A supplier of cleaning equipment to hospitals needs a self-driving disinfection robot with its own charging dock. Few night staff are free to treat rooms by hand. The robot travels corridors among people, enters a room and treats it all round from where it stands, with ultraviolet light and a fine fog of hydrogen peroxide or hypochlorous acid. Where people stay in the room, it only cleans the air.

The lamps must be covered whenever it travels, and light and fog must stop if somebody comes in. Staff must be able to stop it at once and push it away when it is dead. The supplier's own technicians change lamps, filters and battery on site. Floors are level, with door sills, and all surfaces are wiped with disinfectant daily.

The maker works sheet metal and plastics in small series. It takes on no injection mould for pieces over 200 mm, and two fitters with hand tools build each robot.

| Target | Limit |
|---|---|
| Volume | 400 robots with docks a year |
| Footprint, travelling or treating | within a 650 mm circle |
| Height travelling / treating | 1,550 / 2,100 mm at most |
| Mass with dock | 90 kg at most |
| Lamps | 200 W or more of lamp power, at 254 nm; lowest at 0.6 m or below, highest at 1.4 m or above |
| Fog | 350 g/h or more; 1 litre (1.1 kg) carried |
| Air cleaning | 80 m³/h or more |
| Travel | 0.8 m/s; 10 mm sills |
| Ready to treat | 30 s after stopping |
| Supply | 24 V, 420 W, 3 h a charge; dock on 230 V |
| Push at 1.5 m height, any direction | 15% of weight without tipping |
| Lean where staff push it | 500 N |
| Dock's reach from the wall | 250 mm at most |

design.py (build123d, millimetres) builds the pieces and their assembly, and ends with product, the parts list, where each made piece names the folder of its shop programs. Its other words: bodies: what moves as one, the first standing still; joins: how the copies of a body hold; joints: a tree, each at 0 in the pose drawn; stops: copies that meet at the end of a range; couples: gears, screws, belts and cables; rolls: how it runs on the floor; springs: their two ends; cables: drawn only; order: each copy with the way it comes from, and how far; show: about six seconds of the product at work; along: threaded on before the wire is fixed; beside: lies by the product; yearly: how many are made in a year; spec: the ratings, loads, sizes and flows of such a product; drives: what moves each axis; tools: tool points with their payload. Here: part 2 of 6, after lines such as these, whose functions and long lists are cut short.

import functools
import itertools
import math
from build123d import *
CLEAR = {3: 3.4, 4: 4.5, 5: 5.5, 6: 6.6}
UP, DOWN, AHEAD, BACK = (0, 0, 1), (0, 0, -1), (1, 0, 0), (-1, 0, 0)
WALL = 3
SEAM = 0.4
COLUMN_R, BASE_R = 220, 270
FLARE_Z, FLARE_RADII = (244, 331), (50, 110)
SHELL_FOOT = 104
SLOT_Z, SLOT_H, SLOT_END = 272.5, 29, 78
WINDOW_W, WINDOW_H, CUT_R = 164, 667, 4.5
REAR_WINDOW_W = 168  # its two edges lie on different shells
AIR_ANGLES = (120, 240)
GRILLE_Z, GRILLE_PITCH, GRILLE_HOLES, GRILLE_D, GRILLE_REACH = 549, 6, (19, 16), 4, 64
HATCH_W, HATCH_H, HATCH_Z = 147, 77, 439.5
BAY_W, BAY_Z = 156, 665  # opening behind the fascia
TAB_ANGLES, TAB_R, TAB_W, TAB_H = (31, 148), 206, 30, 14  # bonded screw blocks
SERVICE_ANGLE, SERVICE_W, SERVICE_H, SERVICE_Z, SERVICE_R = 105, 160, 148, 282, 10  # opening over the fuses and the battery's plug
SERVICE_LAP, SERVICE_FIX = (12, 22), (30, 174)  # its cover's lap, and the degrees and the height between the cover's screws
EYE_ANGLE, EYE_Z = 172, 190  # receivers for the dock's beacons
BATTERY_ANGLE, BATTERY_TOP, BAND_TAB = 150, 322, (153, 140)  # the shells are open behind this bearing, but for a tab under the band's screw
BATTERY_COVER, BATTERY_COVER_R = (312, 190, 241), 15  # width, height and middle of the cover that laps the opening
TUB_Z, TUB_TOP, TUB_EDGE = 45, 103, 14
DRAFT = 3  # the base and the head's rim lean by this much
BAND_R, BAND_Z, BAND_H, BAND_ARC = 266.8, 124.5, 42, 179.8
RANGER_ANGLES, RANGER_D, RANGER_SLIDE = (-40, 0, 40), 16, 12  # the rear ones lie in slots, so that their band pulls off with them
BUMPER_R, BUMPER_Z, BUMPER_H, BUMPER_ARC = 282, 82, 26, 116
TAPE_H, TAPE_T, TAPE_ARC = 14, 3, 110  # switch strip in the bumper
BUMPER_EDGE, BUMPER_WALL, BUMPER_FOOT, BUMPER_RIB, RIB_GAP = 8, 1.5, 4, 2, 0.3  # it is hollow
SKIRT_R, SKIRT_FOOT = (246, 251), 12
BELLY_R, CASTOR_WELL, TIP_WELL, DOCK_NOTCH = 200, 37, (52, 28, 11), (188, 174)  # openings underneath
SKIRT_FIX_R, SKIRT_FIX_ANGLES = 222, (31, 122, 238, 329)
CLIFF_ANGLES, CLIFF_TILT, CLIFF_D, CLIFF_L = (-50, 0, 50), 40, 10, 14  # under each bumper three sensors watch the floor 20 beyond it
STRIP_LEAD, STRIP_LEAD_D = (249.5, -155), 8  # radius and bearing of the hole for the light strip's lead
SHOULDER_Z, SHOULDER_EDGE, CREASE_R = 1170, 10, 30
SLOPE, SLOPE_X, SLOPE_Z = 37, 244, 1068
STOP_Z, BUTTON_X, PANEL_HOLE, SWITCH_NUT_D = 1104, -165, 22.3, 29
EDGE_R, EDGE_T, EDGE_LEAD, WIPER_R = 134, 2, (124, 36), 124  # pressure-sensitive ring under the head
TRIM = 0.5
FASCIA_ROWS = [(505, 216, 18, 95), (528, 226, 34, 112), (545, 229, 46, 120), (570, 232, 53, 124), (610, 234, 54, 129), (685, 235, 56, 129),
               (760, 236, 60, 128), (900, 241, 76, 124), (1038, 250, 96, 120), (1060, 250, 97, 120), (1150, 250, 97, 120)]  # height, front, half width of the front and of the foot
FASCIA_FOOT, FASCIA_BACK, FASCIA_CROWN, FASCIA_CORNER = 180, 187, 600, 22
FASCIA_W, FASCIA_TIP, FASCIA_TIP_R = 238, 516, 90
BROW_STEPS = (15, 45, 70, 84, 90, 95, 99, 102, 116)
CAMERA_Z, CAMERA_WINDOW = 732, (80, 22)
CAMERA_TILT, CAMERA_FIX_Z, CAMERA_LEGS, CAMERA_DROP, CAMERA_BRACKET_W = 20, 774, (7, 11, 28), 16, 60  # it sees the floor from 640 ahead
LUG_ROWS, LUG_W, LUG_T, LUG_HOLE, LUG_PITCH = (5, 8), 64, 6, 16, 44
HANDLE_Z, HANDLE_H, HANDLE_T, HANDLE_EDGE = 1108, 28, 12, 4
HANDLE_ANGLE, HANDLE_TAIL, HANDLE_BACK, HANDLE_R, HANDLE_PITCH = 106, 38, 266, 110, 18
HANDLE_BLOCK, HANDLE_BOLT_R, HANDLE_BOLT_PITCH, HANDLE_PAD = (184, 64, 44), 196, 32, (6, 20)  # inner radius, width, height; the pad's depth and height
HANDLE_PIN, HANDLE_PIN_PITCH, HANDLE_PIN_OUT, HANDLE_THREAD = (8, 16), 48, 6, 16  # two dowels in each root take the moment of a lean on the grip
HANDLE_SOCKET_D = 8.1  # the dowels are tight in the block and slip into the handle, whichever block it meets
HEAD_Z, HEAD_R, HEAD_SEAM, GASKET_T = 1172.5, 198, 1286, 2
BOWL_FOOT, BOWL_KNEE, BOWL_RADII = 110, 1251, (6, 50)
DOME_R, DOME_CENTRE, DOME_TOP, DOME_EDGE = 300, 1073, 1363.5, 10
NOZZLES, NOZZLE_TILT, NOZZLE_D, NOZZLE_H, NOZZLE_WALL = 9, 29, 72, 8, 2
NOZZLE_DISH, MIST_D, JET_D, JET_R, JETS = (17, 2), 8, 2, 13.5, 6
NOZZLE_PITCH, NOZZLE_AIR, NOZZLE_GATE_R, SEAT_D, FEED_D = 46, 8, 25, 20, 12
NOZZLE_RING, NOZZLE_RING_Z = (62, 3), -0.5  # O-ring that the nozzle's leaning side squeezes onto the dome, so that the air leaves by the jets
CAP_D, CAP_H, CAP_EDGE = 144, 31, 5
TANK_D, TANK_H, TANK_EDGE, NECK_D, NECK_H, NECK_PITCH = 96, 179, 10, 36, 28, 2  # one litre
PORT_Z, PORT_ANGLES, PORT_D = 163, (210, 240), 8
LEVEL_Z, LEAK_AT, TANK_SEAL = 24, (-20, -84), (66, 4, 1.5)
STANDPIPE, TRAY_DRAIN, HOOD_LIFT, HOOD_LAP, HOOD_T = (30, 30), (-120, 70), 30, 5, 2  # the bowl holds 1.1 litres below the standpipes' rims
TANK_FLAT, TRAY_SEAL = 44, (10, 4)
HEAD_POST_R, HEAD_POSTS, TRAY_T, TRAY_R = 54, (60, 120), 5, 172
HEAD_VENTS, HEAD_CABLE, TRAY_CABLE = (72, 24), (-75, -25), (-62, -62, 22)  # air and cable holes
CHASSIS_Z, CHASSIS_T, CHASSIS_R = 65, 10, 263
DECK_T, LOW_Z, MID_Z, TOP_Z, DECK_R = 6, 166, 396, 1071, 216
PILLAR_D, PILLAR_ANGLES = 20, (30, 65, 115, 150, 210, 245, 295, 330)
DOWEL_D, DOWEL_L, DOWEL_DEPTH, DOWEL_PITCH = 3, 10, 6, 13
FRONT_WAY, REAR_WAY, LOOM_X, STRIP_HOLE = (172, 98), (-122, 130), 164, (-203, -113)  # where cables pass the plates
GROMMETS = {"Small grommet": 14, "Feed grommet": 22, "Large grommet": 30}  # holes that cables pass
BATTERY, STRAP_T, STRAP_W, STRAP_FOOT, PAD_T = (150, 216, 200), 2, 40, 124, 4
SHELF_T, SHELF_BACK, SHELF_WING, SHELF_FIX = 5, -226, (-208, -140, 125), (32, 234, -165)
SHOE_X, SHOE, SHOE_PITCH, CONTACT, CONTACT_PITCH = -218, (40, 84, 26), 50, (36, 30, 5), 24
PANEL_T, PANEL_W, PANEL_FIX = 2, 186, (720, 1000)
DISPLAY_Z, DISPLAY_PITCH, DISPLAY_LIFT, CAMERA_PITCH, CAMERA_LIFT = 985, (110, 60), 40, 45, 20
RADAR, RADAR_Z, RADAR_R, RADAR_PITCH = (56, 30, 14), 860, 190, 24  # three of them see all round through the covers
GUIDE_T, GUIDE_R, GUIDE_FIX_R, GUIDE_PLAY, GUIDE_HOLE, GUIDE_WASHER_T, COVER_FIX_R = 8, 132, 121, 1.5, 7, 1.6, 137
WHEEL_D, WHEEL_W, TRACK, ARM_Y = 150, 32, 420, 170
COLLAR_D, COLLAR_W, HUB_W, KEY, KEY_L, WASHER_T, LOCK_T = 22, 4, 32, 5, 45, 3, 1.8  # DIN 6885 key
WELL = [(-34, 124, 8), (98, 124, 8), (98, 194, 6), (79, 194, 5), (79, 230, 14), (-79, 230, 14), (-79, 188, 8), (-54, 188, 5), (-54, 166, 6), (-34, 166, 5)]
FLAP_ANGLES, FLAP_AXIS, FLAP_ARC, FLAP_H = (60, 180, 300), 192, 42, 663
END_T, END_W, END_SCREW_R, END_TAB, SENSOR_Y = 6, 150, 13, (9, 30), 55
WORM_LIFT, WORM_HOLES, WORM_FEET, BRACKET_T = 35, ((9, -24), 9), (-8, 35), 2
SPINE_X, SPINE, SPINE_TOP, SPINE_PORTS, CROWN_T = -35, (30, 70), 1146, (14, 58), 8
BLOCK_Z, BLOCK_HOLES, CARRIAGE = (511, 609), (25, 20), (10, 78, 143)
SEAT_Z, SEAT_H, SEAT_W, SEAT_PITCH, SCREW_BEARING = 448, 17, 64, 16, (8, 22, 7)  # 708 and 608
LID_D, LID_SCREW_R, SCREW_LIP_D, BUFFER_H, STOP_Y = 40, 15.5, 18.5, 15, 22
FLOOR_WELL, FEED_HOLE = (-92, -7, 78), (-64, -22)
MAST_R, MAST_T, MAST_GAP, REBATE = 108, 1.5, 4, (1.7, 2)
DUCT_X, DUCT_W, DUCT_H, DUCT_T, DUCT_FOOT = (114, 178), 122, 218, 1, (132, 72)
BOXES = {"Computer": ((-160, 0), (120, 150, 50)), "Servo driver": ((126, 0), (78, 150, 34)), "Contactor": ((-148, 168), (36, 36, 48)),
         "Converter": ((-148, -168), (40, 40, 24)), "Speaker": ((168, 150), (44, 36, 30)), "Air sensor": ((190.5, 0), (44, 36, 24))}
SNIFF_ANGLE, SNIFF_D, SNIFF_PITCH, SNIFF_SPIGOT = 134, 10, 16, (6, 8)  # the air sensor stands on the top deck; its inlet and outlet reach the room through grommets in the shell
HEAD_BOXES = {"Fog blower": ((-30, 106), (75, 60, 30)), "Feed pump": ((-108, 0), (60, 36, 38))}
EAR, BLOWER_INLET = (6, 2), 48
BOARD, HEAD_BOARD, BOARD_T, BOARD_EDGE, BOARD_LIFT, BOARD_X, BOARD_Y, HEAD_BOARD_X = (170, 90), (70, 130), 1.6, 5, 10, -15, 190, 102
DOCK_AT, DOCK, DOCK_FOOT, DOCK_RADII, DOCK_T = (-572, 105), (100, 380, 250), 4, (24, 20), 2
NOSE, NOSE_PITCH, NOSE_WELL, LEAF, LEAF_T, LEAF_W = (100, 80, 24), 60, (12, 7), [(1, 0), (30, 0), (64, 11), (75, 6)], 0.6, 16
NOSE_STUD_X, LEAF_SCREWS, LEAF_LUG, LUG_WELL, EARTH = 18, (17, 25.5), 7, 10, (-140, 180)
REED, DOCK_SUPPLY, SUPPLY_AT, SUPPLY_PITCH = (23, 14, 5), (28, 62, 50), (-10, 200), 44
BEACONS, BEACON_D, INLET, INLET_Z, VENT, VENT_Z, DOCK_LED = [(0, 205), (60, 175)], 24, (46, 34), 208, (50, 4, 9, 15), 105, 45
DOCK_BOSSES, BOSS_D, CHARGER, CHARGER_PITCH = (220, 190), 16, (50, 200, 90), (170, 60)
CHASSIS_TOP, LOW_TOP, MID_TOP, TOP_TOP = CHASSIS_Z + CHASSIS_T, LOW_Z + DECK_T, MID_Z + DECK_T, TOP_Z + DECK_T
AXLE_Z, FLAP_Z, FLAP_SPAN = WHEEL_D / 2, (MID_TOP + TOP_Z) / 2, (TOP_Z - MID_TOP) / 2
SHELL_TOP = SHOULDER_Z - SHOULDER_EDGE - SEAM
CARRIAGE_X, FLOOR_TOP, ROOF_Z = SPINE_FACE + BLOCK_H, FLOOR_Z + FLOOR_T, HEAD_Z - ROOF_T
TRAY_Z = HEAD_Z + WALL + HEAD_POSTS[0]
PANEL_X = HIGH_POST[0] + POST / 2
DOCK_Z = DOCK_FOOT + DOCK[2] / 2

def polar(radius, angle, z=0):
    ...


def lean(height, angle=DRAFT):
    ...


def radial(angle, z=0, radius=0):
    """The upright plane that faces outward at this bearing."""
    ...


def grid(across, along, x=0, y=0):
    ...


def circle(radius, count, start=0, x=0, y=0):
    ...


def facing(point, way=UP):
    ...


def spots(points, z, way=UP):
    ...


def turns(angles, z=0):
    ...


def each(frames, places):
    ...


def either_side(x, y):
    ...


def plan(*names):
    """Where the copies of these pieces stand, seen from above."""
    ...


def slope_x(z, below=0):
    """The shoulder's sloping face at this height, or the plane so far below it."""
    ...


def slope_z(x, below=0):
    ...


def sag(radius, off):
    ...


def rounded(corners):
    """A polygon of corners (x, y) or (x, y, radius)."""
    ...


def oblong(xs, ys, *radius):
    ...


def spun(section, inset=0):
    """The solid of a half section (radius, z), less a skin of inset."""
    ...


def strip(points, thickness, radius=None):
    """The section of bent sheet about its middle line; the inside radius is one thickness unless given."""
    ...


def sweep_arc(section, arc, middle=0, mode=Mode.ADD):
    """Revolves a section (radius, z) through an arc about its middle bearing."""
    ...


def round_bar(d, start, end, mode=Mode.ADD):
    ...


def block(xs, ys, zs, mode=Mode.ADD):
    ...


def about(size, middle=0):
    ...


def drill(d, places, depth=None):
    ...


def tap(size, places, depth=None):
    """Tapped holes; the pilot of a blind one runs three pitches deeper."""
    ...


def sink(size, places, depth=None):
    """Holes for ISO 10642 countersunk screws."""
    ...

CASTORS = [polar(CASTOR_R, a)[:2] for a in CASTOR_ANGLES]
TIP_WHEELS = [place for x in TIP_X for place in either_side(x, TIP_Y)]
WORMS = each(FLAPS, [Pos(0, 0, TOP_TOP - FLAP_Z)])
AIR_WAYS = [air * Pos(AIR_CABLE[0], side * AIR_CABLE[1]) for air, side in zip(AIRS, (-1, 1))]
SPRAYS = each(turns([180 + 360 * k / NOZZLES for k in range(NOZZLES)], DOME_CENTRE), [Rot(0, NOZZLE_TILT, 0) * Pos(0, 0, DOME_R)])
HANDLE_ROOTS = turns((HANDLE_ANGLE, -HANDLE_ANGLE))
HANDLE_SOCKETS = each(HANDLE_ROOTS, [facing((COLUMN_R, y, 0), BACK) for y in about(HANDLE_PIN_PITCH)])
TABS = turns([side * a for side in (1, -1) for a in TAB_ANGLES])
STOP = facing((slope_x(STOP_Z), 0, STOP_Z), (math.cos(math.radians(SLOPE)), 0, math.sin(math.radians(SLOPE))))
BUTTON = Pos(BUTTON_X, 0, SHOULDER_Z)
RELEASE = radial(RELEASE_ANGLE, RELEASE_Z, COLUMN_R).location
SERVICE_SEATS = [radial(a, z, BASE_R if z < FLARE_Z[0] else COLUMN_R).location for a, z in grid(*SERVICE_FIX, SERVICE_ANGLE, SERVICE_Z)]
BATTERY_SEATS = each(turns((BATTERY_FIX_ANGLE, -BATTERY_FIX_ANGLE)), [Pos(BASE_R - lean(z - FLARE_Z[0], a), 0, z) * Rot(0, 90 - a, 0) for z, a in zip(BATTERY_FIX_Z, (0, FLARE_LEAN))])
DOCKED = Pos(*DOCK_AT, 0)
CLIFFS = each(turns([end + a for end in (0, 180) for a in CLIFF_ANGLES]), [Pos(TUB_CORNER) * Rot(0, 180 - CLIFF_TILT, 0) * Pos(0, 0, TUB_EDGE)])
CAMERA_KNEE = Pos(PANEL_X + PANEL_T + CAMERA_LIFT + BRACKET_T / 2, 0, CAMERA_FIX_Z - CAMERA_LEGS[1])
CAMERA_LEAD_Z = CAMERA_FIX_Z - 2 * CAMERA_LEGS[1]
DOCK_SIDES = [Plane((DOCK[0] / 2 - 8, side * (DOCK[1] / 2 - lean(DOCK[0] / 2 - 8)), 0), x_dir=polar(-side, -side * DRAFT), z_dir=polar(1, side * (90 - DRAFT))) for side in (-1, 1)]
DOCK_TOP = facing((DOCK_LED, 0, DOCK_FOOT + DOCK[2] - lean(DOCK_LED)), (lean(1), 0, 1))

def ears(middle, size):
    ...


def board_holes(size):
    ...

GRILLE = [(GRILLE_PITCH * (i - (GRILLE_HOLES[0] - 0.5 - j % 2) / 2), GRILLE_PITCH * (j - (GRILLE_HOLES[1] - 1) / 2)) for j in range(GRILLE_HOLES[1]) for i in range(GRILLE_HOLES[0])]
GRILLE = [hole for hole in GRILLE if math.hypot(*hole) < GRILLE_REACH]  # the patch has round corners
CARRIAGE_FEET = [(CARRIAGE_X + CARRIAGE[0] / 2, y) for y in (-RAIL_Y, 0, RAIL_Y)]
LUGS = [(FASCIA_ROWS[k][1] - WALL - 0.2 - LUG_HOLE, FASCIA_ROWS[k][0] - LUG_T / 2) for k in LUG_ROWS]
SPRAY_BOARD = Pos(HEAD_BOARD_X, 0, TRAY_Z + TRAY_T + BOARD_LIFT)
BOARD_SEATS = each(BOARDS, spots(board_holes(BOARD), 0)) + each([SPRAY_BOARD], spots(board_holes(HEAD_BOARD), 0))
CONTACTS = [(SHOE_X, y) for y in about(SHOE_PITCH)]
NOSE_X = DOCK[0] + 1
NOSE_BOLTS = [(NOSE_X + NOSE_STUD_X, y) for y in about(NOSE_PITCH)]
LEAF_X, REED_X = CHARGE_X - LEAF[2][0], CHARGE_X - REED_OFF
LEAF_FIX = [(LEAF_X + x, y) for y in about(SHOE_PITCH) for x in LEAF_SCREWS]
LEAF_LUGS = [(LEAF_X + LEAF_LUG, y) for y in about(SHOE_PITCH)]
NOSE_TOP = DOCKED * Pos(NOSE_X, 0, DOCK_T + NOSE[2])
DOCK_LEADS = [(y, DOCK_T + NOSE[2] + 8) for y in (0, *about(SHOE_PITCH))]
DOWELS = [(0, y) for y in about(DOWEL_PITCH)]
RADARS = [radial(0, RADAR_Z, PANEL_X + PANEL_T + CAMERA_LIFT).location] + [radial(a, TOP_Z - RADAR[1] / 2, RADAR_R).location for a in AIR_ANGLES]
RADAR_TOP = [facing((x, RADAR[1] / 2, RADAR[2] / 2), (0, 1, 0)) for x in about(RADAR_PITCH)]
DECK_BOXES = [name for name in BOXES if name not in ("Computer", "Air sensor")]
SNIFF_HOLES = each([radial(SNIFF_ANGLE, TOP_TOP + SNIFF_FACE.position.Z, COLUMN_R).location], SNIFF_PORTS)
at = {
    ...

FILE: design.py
    "Camera nut": each([CAMERA_KNEE], [facing((BRACKET_T / 2, y, CAMERA_LEGS[1]), AHEAD) for y in about(CAMERA_PITCH)]),
    "Display": [radial(0, DISPLAY_Z, PANEL_X + PANEL_T + DISPLAY_LIFT).location],
    "Presence sensor": RADARS,
    "Presence screw": each(RADARS[1:], each(RADAR_TOP, [Pos(0, 0, DECK_T)])),
    "Fascia stud": [Pos(x, y, z - PANEL_T) for x, z in LUGS for y in about(LUG_PITCH)],
    "Fascia lug": [Pos(x, 0, z) for x, z in LUGS],
    "Fascia nut": [Pos(LUGS[1][0], y, LUGS[1][1] + LUG_T) for y in about(LUG_PITCH)],
    "Chassis grommet": spots(CONTACTS + [STRIP_HOLE], CHASSIS_TOP),
    "Small grommet": each(AIR_WAYS, [Pos(0, 0, MID_TOP)])
                     + [facing((PANEL_X + PANEL_T, 0, z), AHEAD) for z in (CAMERA_LEAD_Z, RADAR_Z, DISPLAY_Z)] + spots([HEAD_CABLE], ROOF_Z, DOWN),
    "Feed grommet": spots([FEED_HOLE], MID_TOP) + spots(either_side(*REAR_WAY), LOW_TOP),
    "Large grommet": spots(either_side(*FRONT_WAY), LOW_TOP) + spots([(LOOM_X, 0)], MID_TOP),
    "Antenna": each(AIR_WAYS, [Pos(0, 0, TOP_TOP)]),
    "Shell block": each(TABS, [Pos(0, 0, TOP_TOP)]),
    "Shell block screw": each(TABS, [Pos(TAB_R, 0, TOP_TOP + TAB_H)]),
    "Band": turns((0, 180), BAND_Z),
    "Band screw": [radial(a, BAND_Z, BAND_R + WALL).location for a in PILLAR_ANGLES],
    "Ranger": each(turns((0, 180)), [radial(a, BAND_Z, BAND_R + WALL).location for a in RANGER_ANGLES]),
    "Bumper": turns((0, 180)),
    "Bumper switch": turns((0, 180)),
    "Cliff sensor": CLIFFS,
    "Skirt standoff": spots([polar(SKIRT_FIX_R, a) for a in SKIRT_FIX_ANGLES], CHASSIS_Z, DOWN),
    "Skirt screw": spots([polar(SKIRT_FIX_R, a) for a in SKIRT_FIX_ANGLES], TUB_Z - WALL, DOWN),
    "Light strip": [Pos(0, 0, TUB_Z)],
    "Handle": [Pos(0, 0, HANDLE_Z)],
    "Handle block": each(HANDLE_ROOTS, [Pos(0, 0, TOP_TOP)]),
    "Handle block screw": each(HANDLE_ROOTS, spots([(HANDLE_BOLT_R, y) for y in about(HANDLE_BOLT_PITCH)], TOP_TOP + HANDLE_BLOCK[2])),
    "Handle pin": each(HANDLE_ROOTS, [facing((COLUMN_R + HANDLE_PIN_OUT - HANDLE_PIN[1], y, HANDLE_Z), AHEAD) for y in about(HANDLE_PIN_PITCH)]),
    "Handle screw": each(HANDLE_ROOTS, [facing((COLUMN_R + HANDLE_T, y, HANDLE_Z), AHEAD) for y in about(HANDLE_PITCH)]),
    "Cover standoff": spots(circle(COVER_FIX_R, 3), TOP_TOP),
    "Cover screw": spots(circle(COVER_FIX_R, 3), SHOULDER_Z),
    "Mast wiper": [Pos(0, 0, SHOULDER_Z - WALL - GASKET_T)],
    "Stop switch": [STOP],
    "Stop button": [STOP],
    "Power button": [BUTTON],
    "Switch nut": each([STOP, BUTTON, RELEASE * Pos(0, 0, -sag(COLUMN_R - WALL, SWITCH_NUT_D / 2))], [facing((0, 0, -WALL), DOWN)]),
    "Release bush": [RELEASE],
    "Release knob": [RELEASE],
    "Port grommet": each(SNIFF_HOLES, [facing((0, 0, -WALL), DOWN)]),
    "Service cover": turns([SERVICE_ANGLE]),
    "Service insert": each(SERVICE_SEATS + BATTERY_SEATS, [facing((0, 0, -WALL), DOWN)]),
    "Service screw": each(SERVICE_SEATS, [Pos(0, 0, WALL)]),
    "Battery cover": turns([180]),
    "Battery cover screw": each(BATTERY_SEATS, [Pos(0, 0, WALL)]),
    "Dock receiver": [radial(side * EYE_ANGLE, EYE_Z, BASE_R + WALL).location for side in (1, -1)],
    "Safety edge": [Pos(0, 0, SHOULDER_Z)],
    "Low head post": spots(circle(HEAD_POST_R, 4), HEAD_Z + WALL),
    "High head post": spots(circle(HEAD_POST_R, 4), TRAY_Z + TRAY_T),
    "Dome screw": spots(circle(HEAD_POST_R, 4), DOME_TOP),
    "Head tray": [Pos(0, 0, TRAY_Z)],
    **{name: [Pos(*middle, TRAY_Z + TRAY_T)] for name, (middle, size) in HEAD_BOXES.items()},
    "Tray screw": [s for box in HEAD_BOXES.values() for s in spots(ears(*box), TRAY_Z + TRAY_T + EAR[1])],
    "Tray insert": [s for box in HEAD_BOXES.values() for s in spots(ears(*box), TRAY_Z + TRAY_T)],
    "Board insert": each(BOARD_SEATS[8:], [Pos(0, 0, -BOARD_LIFT)]),
    "Tray seal": [Pos(0, 0, TRAY_Z - TRAY_SEAL[1])],
    "Atomiser board": [SPRAY_BOARD],
    "Reservoir": [Pos(0, 0, HEAD_Z + WALL)],
    **{name: [radial(a, HEAD_Z + WALL + PORT_Z, TANK_D / 2).location for a in PORT_ANGLES] for name in ("Tank barb", "Barb grommet")},
    "Level sensor": [Pos(0, 0, HEAD_Z + WALL + LEVEL_Z)],
    "Leak sensor": spots([LEAK_AT], HEAD_Z + WALL),
    "Standpipe": spots([polar(HEAD_VENTS[0], a) for a in FLAP_ANGLES[::2]] + [HEAD_CABLE], HEAD_Z + WALL),
    "Tank seal": [Pos(0, 0, TRAY_Z + TRAY_T)],
    "Tray grommet": spots([TRAY_CABLE], TRAY_Z + TRAY_T),
    "Hood standoff": each(BOARD_SEATS[8:], [Pos(0, 0, BOARD_T)]),
    "Board hood": [SPRAY_BOARD * Pos(0, 0, BOARD_T + HOOD_LIFT)],
    "Tank pad": [Pos(0, 0, HEAD_Z + WALL + TANK_H - 2)],
    "Head gasket": [Pos(0, 0, HEAD_SEAM)],
    "Nozzle": SPRAYS,
    "Atomiser": SPRAYS,
    "Feed tee": SPRAYS,
    "Wick": SPRAYS,
    "Nozzle ring": each(SPRAYS, [Pos(0, 0, NOZZLE_RING_Z)]),
    "Nozzle screw": each(SPRAYS, spots([(0, y) for y in about(NOZZLE_PITCH)], -WALL - sag(DOME_R - WALL, NOZZLE_PITCH / 2 + 2.75), DOWN)),
    "Filler cap": [Pos(0, 0, DOME_TOP)],
    **{name: [DOCKED] for name in ("Dock back", "Dock case")},
    "Dock boss": each([DOCKED], [facing((0, y, z), AHEAD) for y, z in grid(*DOCK_BOSSES, 0, DOCK_Z)]),
    "Dock screw": each([DOCKED], [facing((-DOCK_T, y, z), BACK) for y, z in grid(*DOCK_BOSSES, 0, DOCK_Z)]),
    "Charger": [DOCKED * radial(0, DOCK_Z - 20).location],
    "Charger screw": each([DOCKED], [facing((-DOCK_T, y, z), BACK) for y, z in grid(*CHARGER_PITCH, 0, DOCK_Z - 20) + [(y, SUPPLY_AT[1]) for y in about(SUPPLY_PITCH, SUPPLY_AT[0])]]),
    **{name: [DOCKED * facing((x, *EARTH), AHEAD)] for name, x in (("Earth stud", -DOCK_T), ("Earth lug", 0), ("Earth nut", LOCK_T))},
    "Mains inlet": [DOCKED * DOCK_SIDES[0].location * Pos(0, INLET_Z, 0)],
    "Beacon": each([DOCKED], [facing((DOCK[0], y, z), AHEAD) for y, z in BEACONS]),
    "Dock lamp": [DOCKED * DOCK_TOP * Pos(0, 0, -WALL - 1)],
    "Dock nose": [DOCKED * Pos(NOSE_X, 0, DOCK_T)],
    "Nose stud": each([DOCKED], spots(NOSE_BOLTS, 0)),
    "Nose nut": each([DOCKED], spots(NOSE_BOLTS, DOCK_T + NOSE[2] - NOSE_WELL[1])),
    "Dock contact": each([DOCKED], [Pos(NOSE_X + LEAF_X, y, DOCK_T + NOSE[2]) for y in about(SHOE_PITCH)]),
    "Leaf screw": each([DOCKED], spots([(NOSE_X + x, y) for x, y in LEAF_FIX], DOCK_T + NOSE[2] + LEAF_T)),
    "Terminal screw": each([NOSE_TOP], spots(LEAF_LUGS, LEAF_T + LOCK_T)),
    "Terminal nut": each([NOSE_TOP], spots(LEAF_LUGS, 0, DOWN)),
    "Reed switch": [NOSE_TOP * Pos(REED_X, 0, 0)],
    "Dock supply": [DOCKED * radial(0).location * Pos(*SUPPLY_AT)],
}
at["Sensor nut"] = (spots([(CARRIAGE_X + CARRIAGE[0], -STOP_Y)], SEAT_Z + SEAT_H) + spots([(CARRIAGE_FEET[0][0], -STOP_Y)], SPINE_TOP, DOWN)
                    + each(WORMS, spots([(0, y) for y in about(2 * SENSOR_Y)], 0)))
at["High post screw"] = spots(plan("High post"), MID_Z, DOWN)
at["Top deck screw"] = spots(plan("High post"), TOP_TOP)
at["Buffer post screw"] = spots(plan("Buffer post"), LOW_TOP)


# ---- Covers ----


@functools.cache
def column(inset=0):
    """The column's skin, with the step that takes the black band."""
    top = BAND_Z + BAND_H / 2 + 0.5
    return spun(rounded([(0, SHELL_FOOT - 12), (BAND_R, SHELL_FOOT - 12), (BAND_R, top, 2), (BASE_R, top + 5, 9), (BASE_R, FLARE_Z[0], FLARE_RADII[0]),
                         (COLUMN_R, FLARE_Z[1], FLARE_RADII[1]), (COLUMN_R, SHELL_TOP + 12), (0, SHELL_TOP + 12)]), inset)


@functools.cache
def shell_openings():
    """What is routed out of the left shell: for each bearing, the outlines as seen from there."""
    window = Pos(0, FLAP_Z) * RectangleRounded(WINDOW_W, WINDOW_H, CUT_R)
    slot = Pos(SLOT_END - 160, SLOT_Z) * RectangleRounded(320, SLOT_H, CUT_R)
    hatch = Pos(0, HATCH_Z) * RectangleRounded(HATCH_W, HATCH_H, CUT_R)
    aslant = lambda y, radius=COLUMN_R: polar(radius, math.degrees(math.asin(y / radius)) - FLAP_ANGLES[0])[1]
    brow = [(aslant(y), slope_z(COLUMN_R - sag(COLUMN_R, y), SHOULDER_EDGE) - 1) for y in (BAY_W / 2, 100, 120, 135, 150, 165)]
    bay = rounded([(aslant(-40), BAY_Z), (brow[0][0], BAY_Z, 10), *brow, (aslant(-40), brow[-1][1])])
    notch = oblong([aslant(y, BAND_R - WALL) for y in (-40, RANGER_D / 2 + 3)], about(RANGER_D + 4, BAND_Z), CUT_R)
    rear = oblong([-aslant(y, COLUMN_R - WALL) for y in (-40, REAR_WINDOW_W / 2)], about(WINDOW_H, FLAP_Z), CUT_R)
    pad = oblong([(Rot(0, 0, HANDLE_ANGLE - AIR_ANGLES[0]) * Pos(COLUMN_R - WALL, y)).position.Y for y in about(HANDLE_BLOCK[1] + 5)], about(HANDLE_PAD[1] + 4, HANDLE_Z), CUT_R)
    edge = lambda radius, angle=BATTERY_ANGLE: polar(radius, angle - AIR_ANGLES[0])[1]
    tab, side, beyond = edge(BAND_R, BAND_TAB[0]), edge(BASE_R - WALL), BASE_R + 20
    battery = rounded([(tab, SHELL_FOOT - 20), (beyond, SHELL_FOOT - 20), (beyond, BATTERY_TOP), (edge(COLUMN_R), BATTERY_TOP, 10), (side, FLARE_Z[0], 10), (side, BAND_TAB[1], CUT_R), (tab, BAND_TAB[1], CUT_R)])
    ranger = Pos(edge(BAND_R, 180 + RANGER_ANGLES[0]) + RANGER_SLIDE / 2, BAND_Z) * RectangleRounded(RANGER_D + 4 + RANGER_SLIDE, RANGER_D + 4, CUT_R)
    return {FLAP_ANGLES[0]: {"bay": bay, "window": window, "scanner's slot": slot, "ranger": notch},
            AIR_ANGLES[0]: {"hatch": hatch, "rear window": rear, "handle block": pad, "ranger": ranger, "battery opening": battery}}


@functools.cache
def half_column():
    """Half of the column and its flare, vacuum formed; the halves meet behind the fascia and the rear flap."""
    openings = shell_openings()
    with BuildPart() as shell:
        add(column())
        add(column(WALL), mode=Mode.SUBTRACT)
        block(about(3 * BASE_R), (SEAM / 2, 2 * BASE_R), (SHELL_FOOT, SHELL_TOP), Mode.INTERSECT)
        for angle, outlines in openings.items():
            for outline in outlines.values():
                extrude(radial(angle, 0, 60) * outline, BASE_R, mode=Mode.SUBTRACT)
        with BuildSketch(radial(AIR_ANGLES[0], GRILLE_Z, DUCT_X[1])):
            with Locations(*GRILLE):
                Circle(GRILLE_D / 2)
        extrude(amount=60, mode=Mode.SUBTRACT)
        drill(CLEAR[4], [radial(a, BAND_Z, BAND_R).location for a in PILLAR_ANGLES[:4]], 10)
        drill(RANGER_D + 4, [radial(RANGER_ANGLES[2], BAND_Z, BAND_R).location], 10)
        drill(5.5, BATTERY_SEATS[:2], 10)
    return shell.part

def service_outline(across=0, up=0):
    """The service opening as seen from its bearing, or the cover that laps it by so much."""
    return Pos(0, SERVICE_Z) * RectangleRounded(SERVICE_W + 2 * across, SERVICE_H + 2 * up, SERVICE_R + across)


def make_left_shell():
    half, opening = half_column(), service_outline()
    with BuildPart() as shell:
        add(half)
        extrude(radial(SERVICE_ANGLE, 0, 60) * opening, BASE_R, mode=Mode.SUBTRACT)
        drill(5.5, SERVICE_SEATS, 10)
        drill(PANEL_HOLE, [RELEASE], 10)
        drill(SNIFF_D, SNIFF_HOLES, 10)
    return shell.part


def make_right_shell():
    half = half_column()
    with BuildPart() as shell:
        add(mirror(half, Plane.XZ, mode=Mode.PRIVATE))
    return shell.part


@functools.cache
def flare(inset=0):
    """The column's skin round the service opening and the battery's."""
    low, high = about(2 * SERVICE_H, SERVICE_Z)
    return spun(rounded([(0, low), (BASE_R, low), (BASE_R, FLARE_Z[0], FLARE_RADII[0]), (COLUMN_R, FLARE_Z[1], FLARE_RADII[1]), (COLUMN_R, high), (0, high)]), inset)


def make_service_cover():
    """Lies on the left shell; its four screws are undone from outside, with the robot dead and the mast down."""
    outline = service_outline(*SERVICE_LAP)
    with BuildPart() as cover:
        add(flare(-WALL))
        add(flare(), mode=Mode.SUBTRACT)
        extrude(radial(0, 0, 60) * outline, BASE_R, mode=Mode.INTERSECT)
        drill(CLEAR[4], each(turns([-SERVICE_ANGLE]), SERVICE_SEATS), 10)
    return cover.part


def make_battery_cover():
    """Lies on both shells above the rear band, and carries the dock's receivers."""
    width, height, middle = BATTERY_COVER
    with BuildPart() as cover:
        add(flare(-WALL))
        add(flare(), mode=Mode.SUBTRACT)
        with BuildSketch(radial(0, middle, 60)):
            RectangleRounded(width, height, BATTERY_COVER_R)
        extrude(amount=BASE_R, mode=Mode.INTERSECT)
        drill(CLEAR[4], each(turns([180]), BATTERY_SEATS), 10)
        drill(RANGER_D, each(turns([180]), at["Dock receiver"]), 10)
    return cover.part


def make_shell_block():
    """Bonded inside a shell and screwed to the top deck."""
    with BuildPart() as tab:
        with BuildSketch():
            Circle(COLUMN_R - WALL - 0.15)
            with Locations((TAB_R + 12, 0)):
                Rectangle(40, TAB_W, mode=Mode.INTERSECT)
        extrude(amount=TAB_H)
        drill(CLEAR[4], [(TAB_R, 0)])
    return tab.part


def fascia_section(front, half, foot, inset=0):
    """The fascia's plan: a crowned front and two flanks."""
    corner = front - sag(FASCIA_CROWN, half)
    with BuildSketch() as section:
        with BuildLine():
            Polyline((corner, half), (FASCIA_FOOT, foot), (FASCIA_FOOT - 20, foot), (FASCIA_FOOT - 20, -foot), (FASCIA_FOOT, -foot), (corner, -half))
            ThreePointArc((corner, -half), (front, 0), (corner, half))
        make_face()
        fillet(section.vertices().group_by(Axis.X)[-1], FASCIA_CORNER)
        if inset:
            offset(amount=-inset, kind=Kind.INTERSECTION)
    return section.sketch


def even_rows(rows, count):
    """Rows at even heights, on curves that pass through the given ones and never overshoot them."""
    rates = [[(q - p) / (b[0] - a[0]) for p, q in zip(a, b)] for a, b in zip(rows, rows[1:])]
    slopes = [rates[0], *([2 * p * q / (p + q) if p * q > 0 else 0 for p, q in zip(a, b)] for a, b in zip(rates, rates[1:])), rates[-1]]
    for i in range(count):
        z = rows[0][0] + (rows[-1][0] - rows[0][0]) * i / (count - 1)
        k = max(j for j in range(len(rows) - 1) if rows[j][0] <= z)
        h = rows[k + 1][0] - rows[k][0]
        t = (z - rows[k][0]) / h
        yield [(1 + 2 * t) * (1 - t) ** 2 * a + t * (1 - t) ** 2 * h * p + t * t * (3 - 2 * t) * b + t * t * (t - 1) * h * q
               for a, b, p, q in zip(rows[k], rows[k + 1], slopes[k], slopes[k + 1])]


@functools.cache
def fascia_body(inset=0):
    """The keel on the column's front, with the lip that lies on the shells."""
    rows = list(even_rows(FASCIA_ROWS, 28))
    slants = [math.hypot(1, (b[1] - a[1] + (b[2] - a[2]) / 4) / (b[0] - a[0])) for a, b in zip(rows[:1] + rows, rows[1:] + rows[-1:])]
    sections = [Pos(0, 0, z) * fascia_section(*row, inset * slant) for (z, *row), slant in zip(rows, slants)]
    with BuildPart() as body:
        loft(sections)
        round_bar(2 * (COLUMN_R + 0.2 + WALL - inset), FASCIA_ROWS[0][0] - 5, FASCIA_ROWS[-1][0] + 5)
    return body.part


def fascia_outline():
    """Seen from the front; the top edge follows the shoulder's beak."""
    beak, half = fascia_section(*FASCIA_ROWS[-1][1:]).face().outer_wire(), FASCIA_W / 2
    front = lambda y: max(v.X for e in beak.edges() for v in e.find_intersection_points(Axis((0, y, 0), AHEAD)))
    brow = [(y, slope_z(max(front(y), COLUMN_R + WALL - sag(COLUMN_R + WALL, y)), SHOULDER_EDGE + SEAM) - 0.3) for y in BROW_STEPS]
    right = [(half, FASCIA_TIP, FASCIA_TIP_R), (half, brow[-1][1]), *reversed(brow)]
    return rounded(right + [(-y, *rest) for y, *rest in reversed(right)])


def camera_window():
    return Pos(0, CAMERA_Z) * RectangleRounded(*CAMERA_WINDOW, 8)


@functools.cache
def below_slope(below, radius=0):
    """All that lies so far under the shoulder's top and its sloping face."""
    top = SHOULDER_Z - below
    crease = (slope_x(top, below), top, radius) if radius else (slope_x(top, below), top)
    with BuildPart() as body:
        extrude(Plane.XZ * rounded([(-400, 400), (400, 400), (400, slope_z(400, below)), crease, (-400, top)]), 400, both=True)
    return body.part


def make_fascia():
    """Smoked cover: the display is read through it, and the depth camera looks out of its window."""
    outline, window = fascia_outline(), camera_window()
    with BuildPart() as fascia:
        add(fascia_body())
        add(fascia_body(WALL), mode=Mode.SUBTRACT)
        extrude(radial(0, 0, FASCIA_BACK) * outline, 100, mode=Mode.INTERSECT)
        extrude(radial(0, 0, FASCIA_FOOT) * window, 100, mode=Mode.SUBTRACT)
    return fascia.part


def make_fascia_lug():
    """Bonded inside the fascia; it drops over two studs."""
    with BuildPart() as lug:
        with BuildSketch():
            with Locations((LUG_HOLE + WALL - FASCIA_CROWN, 0)):
                Circle(FASCIA_CROWN - WALL)
            with Locations((10, 0)):
                RectangleRounded(40, LUG_W, 3, mode=Mode.INTERSECT)
            with Locations(*[(0, y) for y in about(LUG_PITCH)]):
                Circle(2.5, mode=Mode.SUBTRACT)
        extrude(amount=LUG_T)
    return lug.part


@functools.cache
def shoulder_plan(inset=0):
    beak = fascia_section(*FASCIA_ROWS[-1][1:], inset)
    with BuildSketch() as outline:
        Circle(COLUMN_R - inset)
        add(beak)
        fillet([v for v in outline.vertices() if FASCIA_FOOT < v.X < FASCIA_FOOT + 15], 14 + inset)
    return outline.sketch


@functools.cache
def shoulder_body(inset=0):
    """The shoulder as it leaves the forming tool, a little fuller than its trim line."""
    outline, foot = shoulder_plan(inset - TRIM), SLOPE_Z - 60
    with BuildPart() as body:
        extrude(Pos(0, 0, foot) * outline, SHOULDER_Z + 10 - foot)
        add(below_slope(inset, CREASE_R - inset), mode=Mode.INTERSECT)
        sides = [f for f in body.faces() if abs(f.normal_at().Z) < 0.01]
        tops = [f for f in body.faces() if f.normal_at().Z > 0.1]
        fillet([e for f in tops for e in f.edges() if any(e in s.edges() for s in sides)], SHOULDER_EDGE - inset)
    return body.part


def make_shoulder():
    """Top cover of the column, with the sloping face for the stop button."""
    outline = shoulder_plan()
    with BuildPart() as cover:
        add(shoulder_body())
        add(shoulder_body(WALL), mode=Mode.SUBTRACT)
        add(below_slope(SHOULDER_EDGE), mode=Mode.SUBTRACT)
        extrude(outline, 2 * SHOULDER_Z, mode=Mode.INTERSECT)
        drill(2 * (MAST_R + MAST_GAP), [(0, 0)])
        drill(PANEL_HOLE, [STOP, BUTTON], 6)
        drill(4, [EDGE_LEAD])
        sink(3, at["Cover screw"], 6)
    return cover.part


def make_mast_wiper():
    with BuildPart() as wiper:
        round_bar(2 * WIPER_R, 0, GASKET_T)
        drill(2 * (MAST_R + GUIDE_PLAY), [(0, 0)])
    return wiper.part


def handle_path():
    """Corners of the handle's middle line, from the left end round the back."""
    way = Vector(polar(1, HANDLE_ANGLE + 90))
    root = Vector(polar(COLUMN_R + HANDLE_T / 2, HANDLE_ANGLE))
    left = [root - way * HANDLE_TAIL, root + way * ((-HANDLE_BACK - root.X) / way.X)]
    return left + [Vector(p.X, -p.Y) for p in reversed(left)]


def make_handle():
    corners = handle_path()
    with BuildPart() as handle:
        with BuildLine() as path:
            FilletPolyline(*corners, radius=HANDLE_R)
        with BuildSketch(Plane(corners[0], x_dir=UP, z_dir=corners[1] - corners[0])):
            RectangleRounded(HANDLE_H, HANDLE_T, HANDLE_EDGE)
        sweep(path=path.line)
        sink(6, [Pos(0, 0, -HANDLE_Z) * s for s in at["Handle screw"]], 15)
        drill(HANDLE_SOCKET_D, HANDLE_SOCKETS, HANDLE_PIN_OUT + 1)
    return handle.part


def make_handle_block():
    """Stands on the top deck; its pad reaches through the shell, so that the handle is clamped metal to metal."""
    (inner, width, height), z = HANDLE_BLOCK, HANDLE_Z - TOP_TOP
    on_pad = lambda pitch: [facing((COLUMN_R, y, z), AHEAD) for y in about(pitch)]
    with BuildPart() as root:
        block((inner, COLUMN_R - HANDLE_PAD[0]), about(width), (0, height))
        block((inner, COLUMN_R), about(width), about(HANDLE_PAD[1], z))
        drill(CLEAR[6], [(HANDLE_BOLT_R, y) for y in about(HANDLE_BOLT_PITCH)])
        tap(6, on_pad(HANDLE_PITCH), HANDLE_THREAD)
        drill(HANDLE_PIN[0], on_pad(HANDLE_PIN_PITCH), HANDLE_PIN[1] - HANDLE_PIN_OUT + 1)
    return root.part


def make_band():
    """Half of the dark band, bent hot; it hides the shells' step and carries three rangers."""
    with BuildPart() as band:
        sweep_arc(oblong((BAND_R, BAND_R + WALL), about(BAND_H)), BAND_ARC)
        drill(CLEAR[4], [radial(a, 0, BAND_R).location for a in PILLAR_ANGLES[:2] + PILLAR_ANGLES[-2:]], 10)
        drill(RANGER_D, [radial(a, 0, BAND_R).location for a in RANGER_ANGLES], 10)
    return band.part


def tub_radius(z):
    return BASE_R - lean(TUB_TOP - z)


@functools.cache
def tub(inset=0):
    top = TUB_TOP + 12
    return spun(rounded([(0, TUB_Z), (tub_radius(TUB_Z), TUB_Z, TUB_EDGE), (tub_radius(top), top), (0, top)]), inset)


def wheel_wells():
    return [rounded([(x, side * y, radius) for x, y, radius in WELL]) for side in (1, -1)]


@functools.cache
def belly_opening(reach):
    """Room for the wheels and castors, and for the charging contacts as far back as reach."""
    wells = wheel_wells()
    with BuildSketch() as opening:
        Circle(BELLY_R)
        with Locations(*CASTORS):
            Circle(CASTOR_WELL)
        with Locations(*TIP_WHEELS[:2]):
            RectangleRounded(*TIP_WELL)
        add(wells)
        with Locations((-(reach + DOCK_NOTCH[0] - 40) / 2, 0)):
            RectangleRounded(reach - DOCK_NOTCH[0] + 40, DOCK_NOTCH[1], 10)
    return opening.sketch


def make_base_shell():
    opening = belly_opening(SHOE[0] / 2 + 3 - SHOE_X)
    with BuildPart() as shell:
        add(tub())
        add(tub(WALL), mode=Mode.SUBTRACT)
        split(bisect_by=Plane.XY.offset(TUB_TOP), keep=Keep.BOTTOM)
        extrude(opening, TUB_TOP, mode=Mode.SUBTRACT)
        drill(CLEAR[4], plan("Skirt screw"))
        drill(7, [radial(a, BUMPER_Z, BASE_R).location for a in (0, 180)], 10)
        drill(CLIFF_D, CLIFFS, 8)
        drill(STRIP_LEAD_D, [polar(*STRIP_LEAD)])
    return shell.part


@functools.cache
def skirt(inset=0):
    flare = (SKIRT_R[1] - SKIRT_R[0]) / (TUB_Z - SKIRT_FOOT)
    return spun(rounded([(0, 0), (SKIRT_R[1] + flare * SKIRT_FOOT, 0), (SKIRT_R[0], TUB_Z, 7), (0, TUB_Z)]), inset)


def make_under_skirt():
    """Black apron round the wheels, open at the back for the dock's nose."""
    opening = belly_opening(BASE_R)
    with BuildPart() as apron:
        add(skirt())
        add(skirt(WALL), mode=Mode.SUBTRACT)
        split(bisect_by=Plane.XY.offset(SKIRT_FOOT), keep=Keep.TOP)
        extrude(opening, TUB_TOP, mode=Mode.SUBTRACT)
        drill(CLEAR[4], plan("Skirt screw"))
    return apron.part


def on_tub(z, off=0):
    """A point of the bumper's section, so far off the film of glue on the base shell."""
    return (tub_radius(z) + 0.1 + off, z)


def tape_section():
    low, high = about(TAPE_H, BUMPER_Z)
    return rounded([on_tub(low), on_tub(low, TAPE_T), on_tub(high, TAPE_T), on_tub(high)])


def bumper_section(inset=0):
    low, high = about(BUMPER_H - 2 * inset, BUMPER_Z)
    return rounded([on_tub(low, inset), *((BUMPER_R - inset, z, BUMPER_EDGE - inset) for z in (low, high)), on_tub(high, inset)])


def make_bumper():
    """A thin arch on two glued feet. Its rib closes the switch tape at about 10 N, then folds over, and the arch gives 5 more."""
    skin, hollow = bumper_section(), bumper_section(BUMPER_WALL)
    mouth = oblong((BAND_R, BUMPER_R - BUMPER_EDGE), about(BUMPER_H - 2 * BUMPER_FOOT, BUMPER_Z))
    rib = oblong((on_tub(BUMPER_Z, TAPE_T + RIB_GAP)[0], BUMPER_R - 1), about(BUMPER_RIB, BUMPER_Z))
    with BuildPart() as bumper:
        sweep_arc(skin, BUMPER_ARC)
        for section in (hollow, mouth):
            sweep_arc(section, BUMPER_ARC - 1, mode=Mode.SUBTRACT)
        sweep_arc(rib, TAPE_ARC)
    return bumper.part


def make_flap_skin():
    with BuildPart() as skin:
        sweep_arc(oblong((COLUMN_R - WALL, COLUMN_R), about(FLAP_H)), FLAP_ARC)
    return skin.part


# ---- Head ----


@functools.cache
def bowl(inset=0):
    top = HEAD_SEAM + 12
    return spun(rounded([(0, HEAD_Z), (BOWL_FOOT, HEAD_Z, BOWL_RADII[0]), (HEAD_R - lean(HEAD_SEAM - BOWL_KNEE), BOWL_KNEE, BOWL_RADII[1]), (HEAD_R + lean(12), top), (0, top)]), inset)


def head_ways():
    """Holes for the fog blower's air and the head's cable."""
    drill(HEAD_VENTS[1], [polar(HEAD_VENTS[0], a) for a in FLAP_ANGLES[::2]])
    drill(GROMMETS["Small grommet"], [HEAD_CABLE])


def make_head_bowl():
    with BuildPart() as shell:
        add(bowl())
        add(bowl(WALL), mode=Mode.SUBTRACT)
        split(bisect_by=Plane.XY.offset(HEAD_SEAM), keep=Keep.BOTTOM)
        drill(CLEAR[5], plan("Low head post"))
        head_ways()
    return shell.part


@functools.cache
def dome(inset=0):
    foot = HEAD_SEAM + GASKET_T - 12
    with BuildSketch() as section:
        Polygon((0, foot), (HEAD_R + lean(12), foot), (HEAD_R + lean(12) - lean(DOME_TOP - foot), DOME_TOP), (0, DOME_TOP), align=None)
        with Locations((0, DOME_CENTRE)):
            Circle(DOME_R, mode=Mode.INTERSECT)
        fillet(section.vertices().sort_by(Axis.X)[-2], DOME_EDGE)
    return spun(section.sketch, inset)


def make_head_dome():
    with BuildPart() as shell:
        add(dome())
        add(dome(WALL), mode=Mode.SUBTRACT)
        split(bisect_by=Plane.XY.offset(HEAD_SEAM + GASKET_T - 0.3), keep=Keep.TOP)
        drill(NECK_D + 10, [(0, 0)])
        drill(CLEAR[5], plan("Dome screw"))
        drill(FEED_D, SPRAYS, 8)
        drill(CLEAR[3], each(SPRAYS, spots([(0, y) for y in about(NOZZLE_PITCH)], 0)), 8)
        drill(NOZZLE_AIR, each(SPRAYS, spots([(x, 0) for x in about(NOZZLE_PITCH - 6)], 0)), 8)
    return shell.part


def make_head_gasket():
    with BuildPart() as gasket:
        round_bar(2 * HEAD_R - 2, 0, GASKET_T)
        drill(2 * HEAD_R - 16, [(0, 0)])
    return gasket.part


@functools.cache
def nozzle_body(inset=0):
    """The nozzle's skin: a rim, a sloping side and a dished face."""
    r, (dish, deep) = NOZZLE_D / 2, NOZZLE_DISH
    return spun(rounded([(0, -8), (r + 2, -8), (r - 3, NOZZLE_H, 4), (dish + 4, NOZZLE_H), (dish, NOZZLE_H - deep), (0, NOZZLE_H - deep)]), inset)


def make_nozzle():
    """Holds an atomiser on the dome; air from the head leaves by the jets round it and carries the mist off."""
    foot, roof = 0.1 - sag(DOME_R, NOZZLE_D / 2 - NOZZLE_WALL), NOZZLE_H - NOZZLE_DISH[1] - NOZZLE_WALL
    bosses, seat = [(0, y) for y in about(NOZZLE_PITCH)], 0.1 - sag(DOME_R, NOZZLE_PITCH / 2 - 3)
    with BuildPart() as nozzle:
        add(nozzle_body())
        add(nozzle_body(NOZZLE_WALL), mode=Mode.SUBTRACT)
        split(bisect_by=Plane.XY.offset(foot), keep=Keep.TOP)
        with Locations((0, 0, roof - 0.75)):
            Cone(SEAT_D / 2 + 1.2, SEAT_D / 2 + 1.3, 2.5)
        round_bar(SEAT_D, foot, roof, Mode.SUBTRACT)
        with Locations(*spots(bosses, seat)):
            Cone(2.9, 3.1, NOZZLE_H - 1 - seat, align=(Align.CENTER, Align.CENTER, Align.MIN))
        with Locations(*spots(bosses, seat + 3.4)):
            Cone(1.2, 1.1, 7.2, mode=Mode.SUBTRACT)
        with Locations(*spots(circle(JET_R, JETS), roof + 1)):
            Cone(JET_D / 2 + 0.05, JET_D / 2 - 0.05, 4, mode=Mode.SUBTRACT)
        drill(MIST_D, [(0, 0)])
    return nozzle.part


@functools.cache
def cap_body(inset=0):
    r = CAP_D / 2
    return spun(rounded([(0, -6), (r + lean(6, 1.5), -6), (r - lean(CAP_H, 1.5), CAP_H, CAP_EDGE), (0, CAP_H)]), inset)


def make_filler_cap():
    """Screws onto the reservoir's neck, M36 x 2; the thread is left unsealed as the vent."""
    with BuildPart() as cap:
        add(cap_body())
        add(cap_body(WALL), mode=Mode.SUBTRACT)
        split(bisect_by=Plane.XY, keep=Keep.TOP)
        with Locations((0, 0, 4)):
            Cone(NECK_D / 2 + 2, NECK_D / 2 + 2.4, CAP_H - 5, align=(Align.CENTER, Align.CENTER, Align.MIN))
        round_bar(NECK_D, 0, CAP_H - WALL - 5, Mode.SUBTRACT)
        round_bar(NECK_D - NECK_PITCH, 0, CAP_H - WALL, Mode.SUBTRACT)
        fillet([e for e in cap.edges().filter_by(GeomType.CIRCLE) if abs(e.arc_center.Z - CAP_H + WALL) < 0.01 and e.radius < NECK_D], 1)
    return cap.part


@functools.cache
def tank(inset=0):
    """The reservoir's skin; a flat keys it in the tray against the cap's torque."""
    r, top = TANK_D / 2, TANK_H + NECK_H + 10
    body = spun(rounded([(0, 0), (r, 0, TANK_EDGE), (r, TANK_H, TANK_EDGE), (NECK_D / 2, TANK_H, 3), (NECK_D / 2, top), (0, top)]), inset)
    return body.split(Plane.YZ.offset(TANK_FLAT - inset), Keep.BOTTOM)


def make_reservoir():
    with BuildPart() as bottle:
        add(tank())
        add(tank(WALL), mode=Mode.SUBTRACT)
        split(bisect_by=Plane.XY.offset(TANK_H + NECK_H), keep=Keep.BOTTOM)
        drill(PORT_D, [radial(a, PORT_Z, TANK_D / 2).location for a in PORT_ANGLES], 6)
    return bottle.part


def make_tank_pad():
    """Foam ring, squeezed between the dome and the reservoir."""
    with BuildPart() as pad:
        round_bar(TANK_D - 2 * TANK_EDGE, 0, 8)
        drill(NECK_D + 12, [(0, 0)])
    return pad.part


def tank_plan(play):
    with BuildSketch() as outline:
        Circle(TANK_D / 2 + play)
        split(bisect_by=Plane.YZ.offset(TANK_FLAT + play), keep=Keep.BOTTOM)
    return outline.sketch


def make_tank_seal():
    """Foam collar on the tray, tight on the reservoir and the posts, so that the blower's air can't pass back to its inlet."""
    radius, thickness, squeeze = TANK_SEAL
    with BuildPart() as seal:
        round_bar(2 * radius, 0, thickness)
        extrude(tank_plan(-squeeze), thickness, mode=Mode.SUBTRACT)
        drill(7, plan("High head post"))
    return seal.part


def make_standpipe():
    """Solvent-welded round a hole in the bowl's floor, so that a leak stays in the bowl."""
    return sleeve(STANDPIPE[0], HEAD_VENTS[1], STANDPIPE[1])


def make_board_hood():
    """Sheds drips from the nozzles beyond the atomiser board's edges."""
    with BuildPart() as hood:
        extrude(oblong(*(about(side + 2 * HOOD_LAP) for side in HEAD_BOARD), 8), HOOD_T)
        drill(CLEAR[3], board_holes(HEAD_BOARD))
    return hood.part


def make_head_tray():
    """Deck of the head; the blower fills the room above it with air."""
    with BuildPart() as tray:
        round_bar(2 * TRAY_R, 0, TRAY_T)
        extrude(tank_plan(0.5), TRAY_T, mode=Mode.SUBTRACT)
        drill(3, [TRAY_DRAIN])
        drill(BLOWER_INLET, [HEAD_BOXES["Fog blower"][0]])
        drill(TRAY_CABLE[2], [TRAY_CABLE[:2]])
        drill(CLEAR[5], plan("High head post"))
        drill(5, plan("Tray insert"))
        drill(4, plan("Board insert"))
    return tray.part


def make_tray_seal():
    """Foam ring under the tray's rim, squeezed by the bowl, so that the blower's air leaves by the nozzles."""
    width, thickness = TRAY_SEAL
    with BuildPart() as seal:
        round_bar(2 * TRAY_R, 0, thickness)
        drill(2 * (TRAY_R - width), [(0, 0)])
    return seal.part


# ---- Dock ----


@functools.cache
def dock_body(inset=0):
    """The dock's case, leaning in toward its front."""
    depth, width, height = DOCK
    with BuildPart() as body:
        with BuildSketch(radial(0, DOCK_Z, -12)):
            RectangleRounded(width + 2 * (lean(12) - inset), height + 2 * (lean(12) - inset), DOCK_RADII[0] + 5 - inset)
        extrude(amount=depth + 12 - inset, taper=DRAFT)
        fillet(body.faces().sort_by(Axis.X)[-1].edges(), DOCK_RADII[1] - inset)
    return body.part


def dock_openings(side):
    """Cooling slots in a flank of the dock, and the mains inlet in the near one."""
    length, width, pitch, count = VENT
    slots = [Pos(0, VENT_Z + pitch * (k - (count - 1) / 2)) * SlotOverall(length, width) for k in range(count)]
    return slots + ([Pos(0, INLET_Z) * RectangleRounded(*INLET, 2)] if side == 0 else [])


def make_dock_case():
    openings = [dock_openings(side) for side in (0, 1)]
    with BuildPart() as case:
        add(dock_body())
        add(dock_body(WALL), mode=Mode.SUBTRACT)
        split(bisect_by=Plane.YZ.offset(SEAM), keep=Keep.TOP)
        for plane, outlines in zip(DOCK_SIDES, openings):
            extrude(plane * Sketch(outlines), 8, both=True, mode=Mode.SUBTRACT)
        drill(BEACON_D, [facing((DOCK[0], y, z), AHEAD) for y, z in BEACONS], 6)
        drill(5.1, [DOCK_TOP], 6)
        drill(7, [facing((DOCK[0], y, z), AHEAD) for y, z in DOCK_LEADS], 8)
    return case.part


def make_dock_boss():
    with BuildPart() as boss:
        round_bar(BOSS_D, 0, DOCK[0] - WALL - 0.1)
        drill(3.3, [facing((0, 0, 0), DOWN)], 18)
    return boss.part


def make_dock_back():
    """Back plate and foot in one; the foot's tongue carries the nose."""
    width, height = DOCK[1] - 8, DOCK_FOOT + DOCK[2] - 4
    tongue, half = NOSE_X + NOSE[0], NOSE[1] / 2
    foot = rounded([(-10, -width / 2), (80, -width / 2, 10), (80, -half, 5), (tongue, -half, 15), (tongue, half, 15), (80, half, 5), (80, width / 2, 10), (-10, width / 2)])
    upright = rounded([(-width / 2, -1), (width / 2, -1), (width / 2, height, DOCK_RADII[0]), (-width / 2, height, DOCK_RADII[0])])
    with BuildPart() as back:
        extrude(Plane.XZ * strip([(-DOCK_T / 2, height + 1), (-DOCK_T / 2, DOCK_T / 2), (tongue + 1, DOCK_T / 2)], DOCK_T), width, both=True)
        extrude(foot, 2 * height, both=True, mode=Mode.INTERSECT)
        extrude(Plane.YZ * upright, 2 * tongue, both=True, mode=Mode.INTERSECT)
        drill(CLEAR[4], [DOCKED.inverse() * s for s in at["Dock screw"] + at["Charger screw"]], 5)
        drill(4, NOSE_BOLTS)
        drill(4, [facing((0, *EARTH), AHEAD)], 5)
    return back.part


def make_dock_nose():
    """Carries the contacts in under the robot's back, between its rear anti-tip wheels."""
    length, width, height = NOSE
    with BuildPart() as nose:
        extrude(rounded([(0, -width / 2, 2), (length, -width / 2, 15), (length, width / 2, 15), (0, width / 2, 2)]), height)
        with Locations(*spots([(x - NOSE_X, y) for x, y in NOSE_BOLTS], height)):
            CounterBoreHole(CLEAR[4] / 2, NOSE_WELL[0] / 2, NOSE_WELL[1])
        tap(4, spots(LEAF_FIX, height), 12)
        drill(LUG_WELL, spots(LEAF_LUGS, height), NOSE_WELL[1])
    return nose.part


def make_dock_contact():
    """Leaf spring that the robot's contact plate presses down by 3, with 7 N. A screw and nut of its own clamp its lug, with no plastic between them."""
    with BuildPart() as leaf:
        extrude(Plane.XZ * strip([(x, z + LEAF_T / 2) for x, z in LEAF], LEAF_T, 3), LEAF_W / 2, both=True)
        drill(CLEAR[4], [(x, 0) for x in (LEAF_LUG, *LEAF_SCREWS)])
    return leaf.part


# ---- Frame ----


def grommet_holes(level):
    for name, d in GROMMETS.items():
        for place in at[name]:
            if abs(place.position.Z - level) < 1:
                drill(d, [(place.position.X, place.position.Y)])


def make_chassis_plate():
    """The wheels' wells run out to the rim, so that wheel, pulleys and belt come off sideways."""
    wells = wheel_wells() + [oblong(about(2 * WELL[4][0]), (side * TRACK / 2, side * 2 * CHASSIS_R)) for side in (1, -1)]
    with BuildPart() as plate:
        with BuildSketch():
            Circle(CHASSIS_R)
            add(wells, mode=Mode.SUBTRACT)
        extrude(amount=CHASSIS_T)
        tap(5, plan("Castor screw", "Anti-tip screw"))
        tap(4, plan("Skirt standoff"))
        drill(CLEAR[6], plan("Pillar screw"))
        sink(5, spots(plan("Fork screw"), 0, DOWN))
        drill(DOWEL_D + 0.2, plan("Pillar pin"))
        sink(4, spots(plan("Shoe screw"), CHASSIS_T))
        drill(GROMMETS["Small grommet"], plan("Chassis grommet"))
    return plate.part


def make_pillar():
    """Carries the low deck; the shell and the band screw into its side, which two pins in its foot turn outward."""
    length = LOW_Z - CHASSIS_TOP
    with BuildPart() as pillar:
        round_bar(PILLAR_D, 0, length)
        chamfer(pillar.edges().filter_by(GeomType.CIRCLE), 0.5)
        tap(6, [facing((0, 0, 0), DOWN), facing((0, 0, length))], 14)
        tap(4, [facing((0, 0, BAND_Z - CHASSIS_TOP), AHEAD)])
        drill(DOWEL_D, spots(DOWELS, 0, DOWN), DOWEL_DEPTH + 1)
    return pillar.part


def make_low_deck():
    """The battery's bay is open to the back, so that the pack slides out between the posts and the pillars, and through the opening in the shells."""
    bay = oblong((-2 * CHASSIS_R, (BATTERY[0] + 1) / 2), about(BATTERY[1] + 1), 6)
    with BuildPart() as deck:
        with BuildSketch():
            Circle(CHASSIS_R)
            add(bay, mode=Mode.SUBTRACT)
        extrude(amount=DECK_T)
        grommet_holes(LOW_TOP)
        drill(CLEAR[6], plan("Low deck screw", "Low post screw"))
        sink(6, spots(plan("Buffer post"), DECK_T))
        tap(5, plan("Strap screw", "Shelf screw"))
        tap(4, plan("Scanner bracket screw", "Shroud standoff") + [ear for name in DECK_BOXES for ear in ears(*BOXES[name])])
        tap(3, [(s.position.X, s.position.Y) for s in BOARD_SEATS[:8]])
    return deck.part


def make_computer_shelf():
    """Bridges the battery's bay and holds the pack from behind; it comes out with the computer on it."""
    (back, front, wing), half = SHELF_WING, BATTERY[1] / 2
    outline = rounded(trough([(-(BATTERY[0] + 1) / 2, half, 4), (front, half, 4), (front, wing, 4), (back, wing, 4), (SHELF_BACK, half - 10, 10)]))
    with BuildPart() as shelf:
        extrude(outline, SHELF_T)
        drill(CLEAR[5], plan("Shelf screw"))
        tap(4, ears(*BOXES["Computer"]))
    return shelf.part
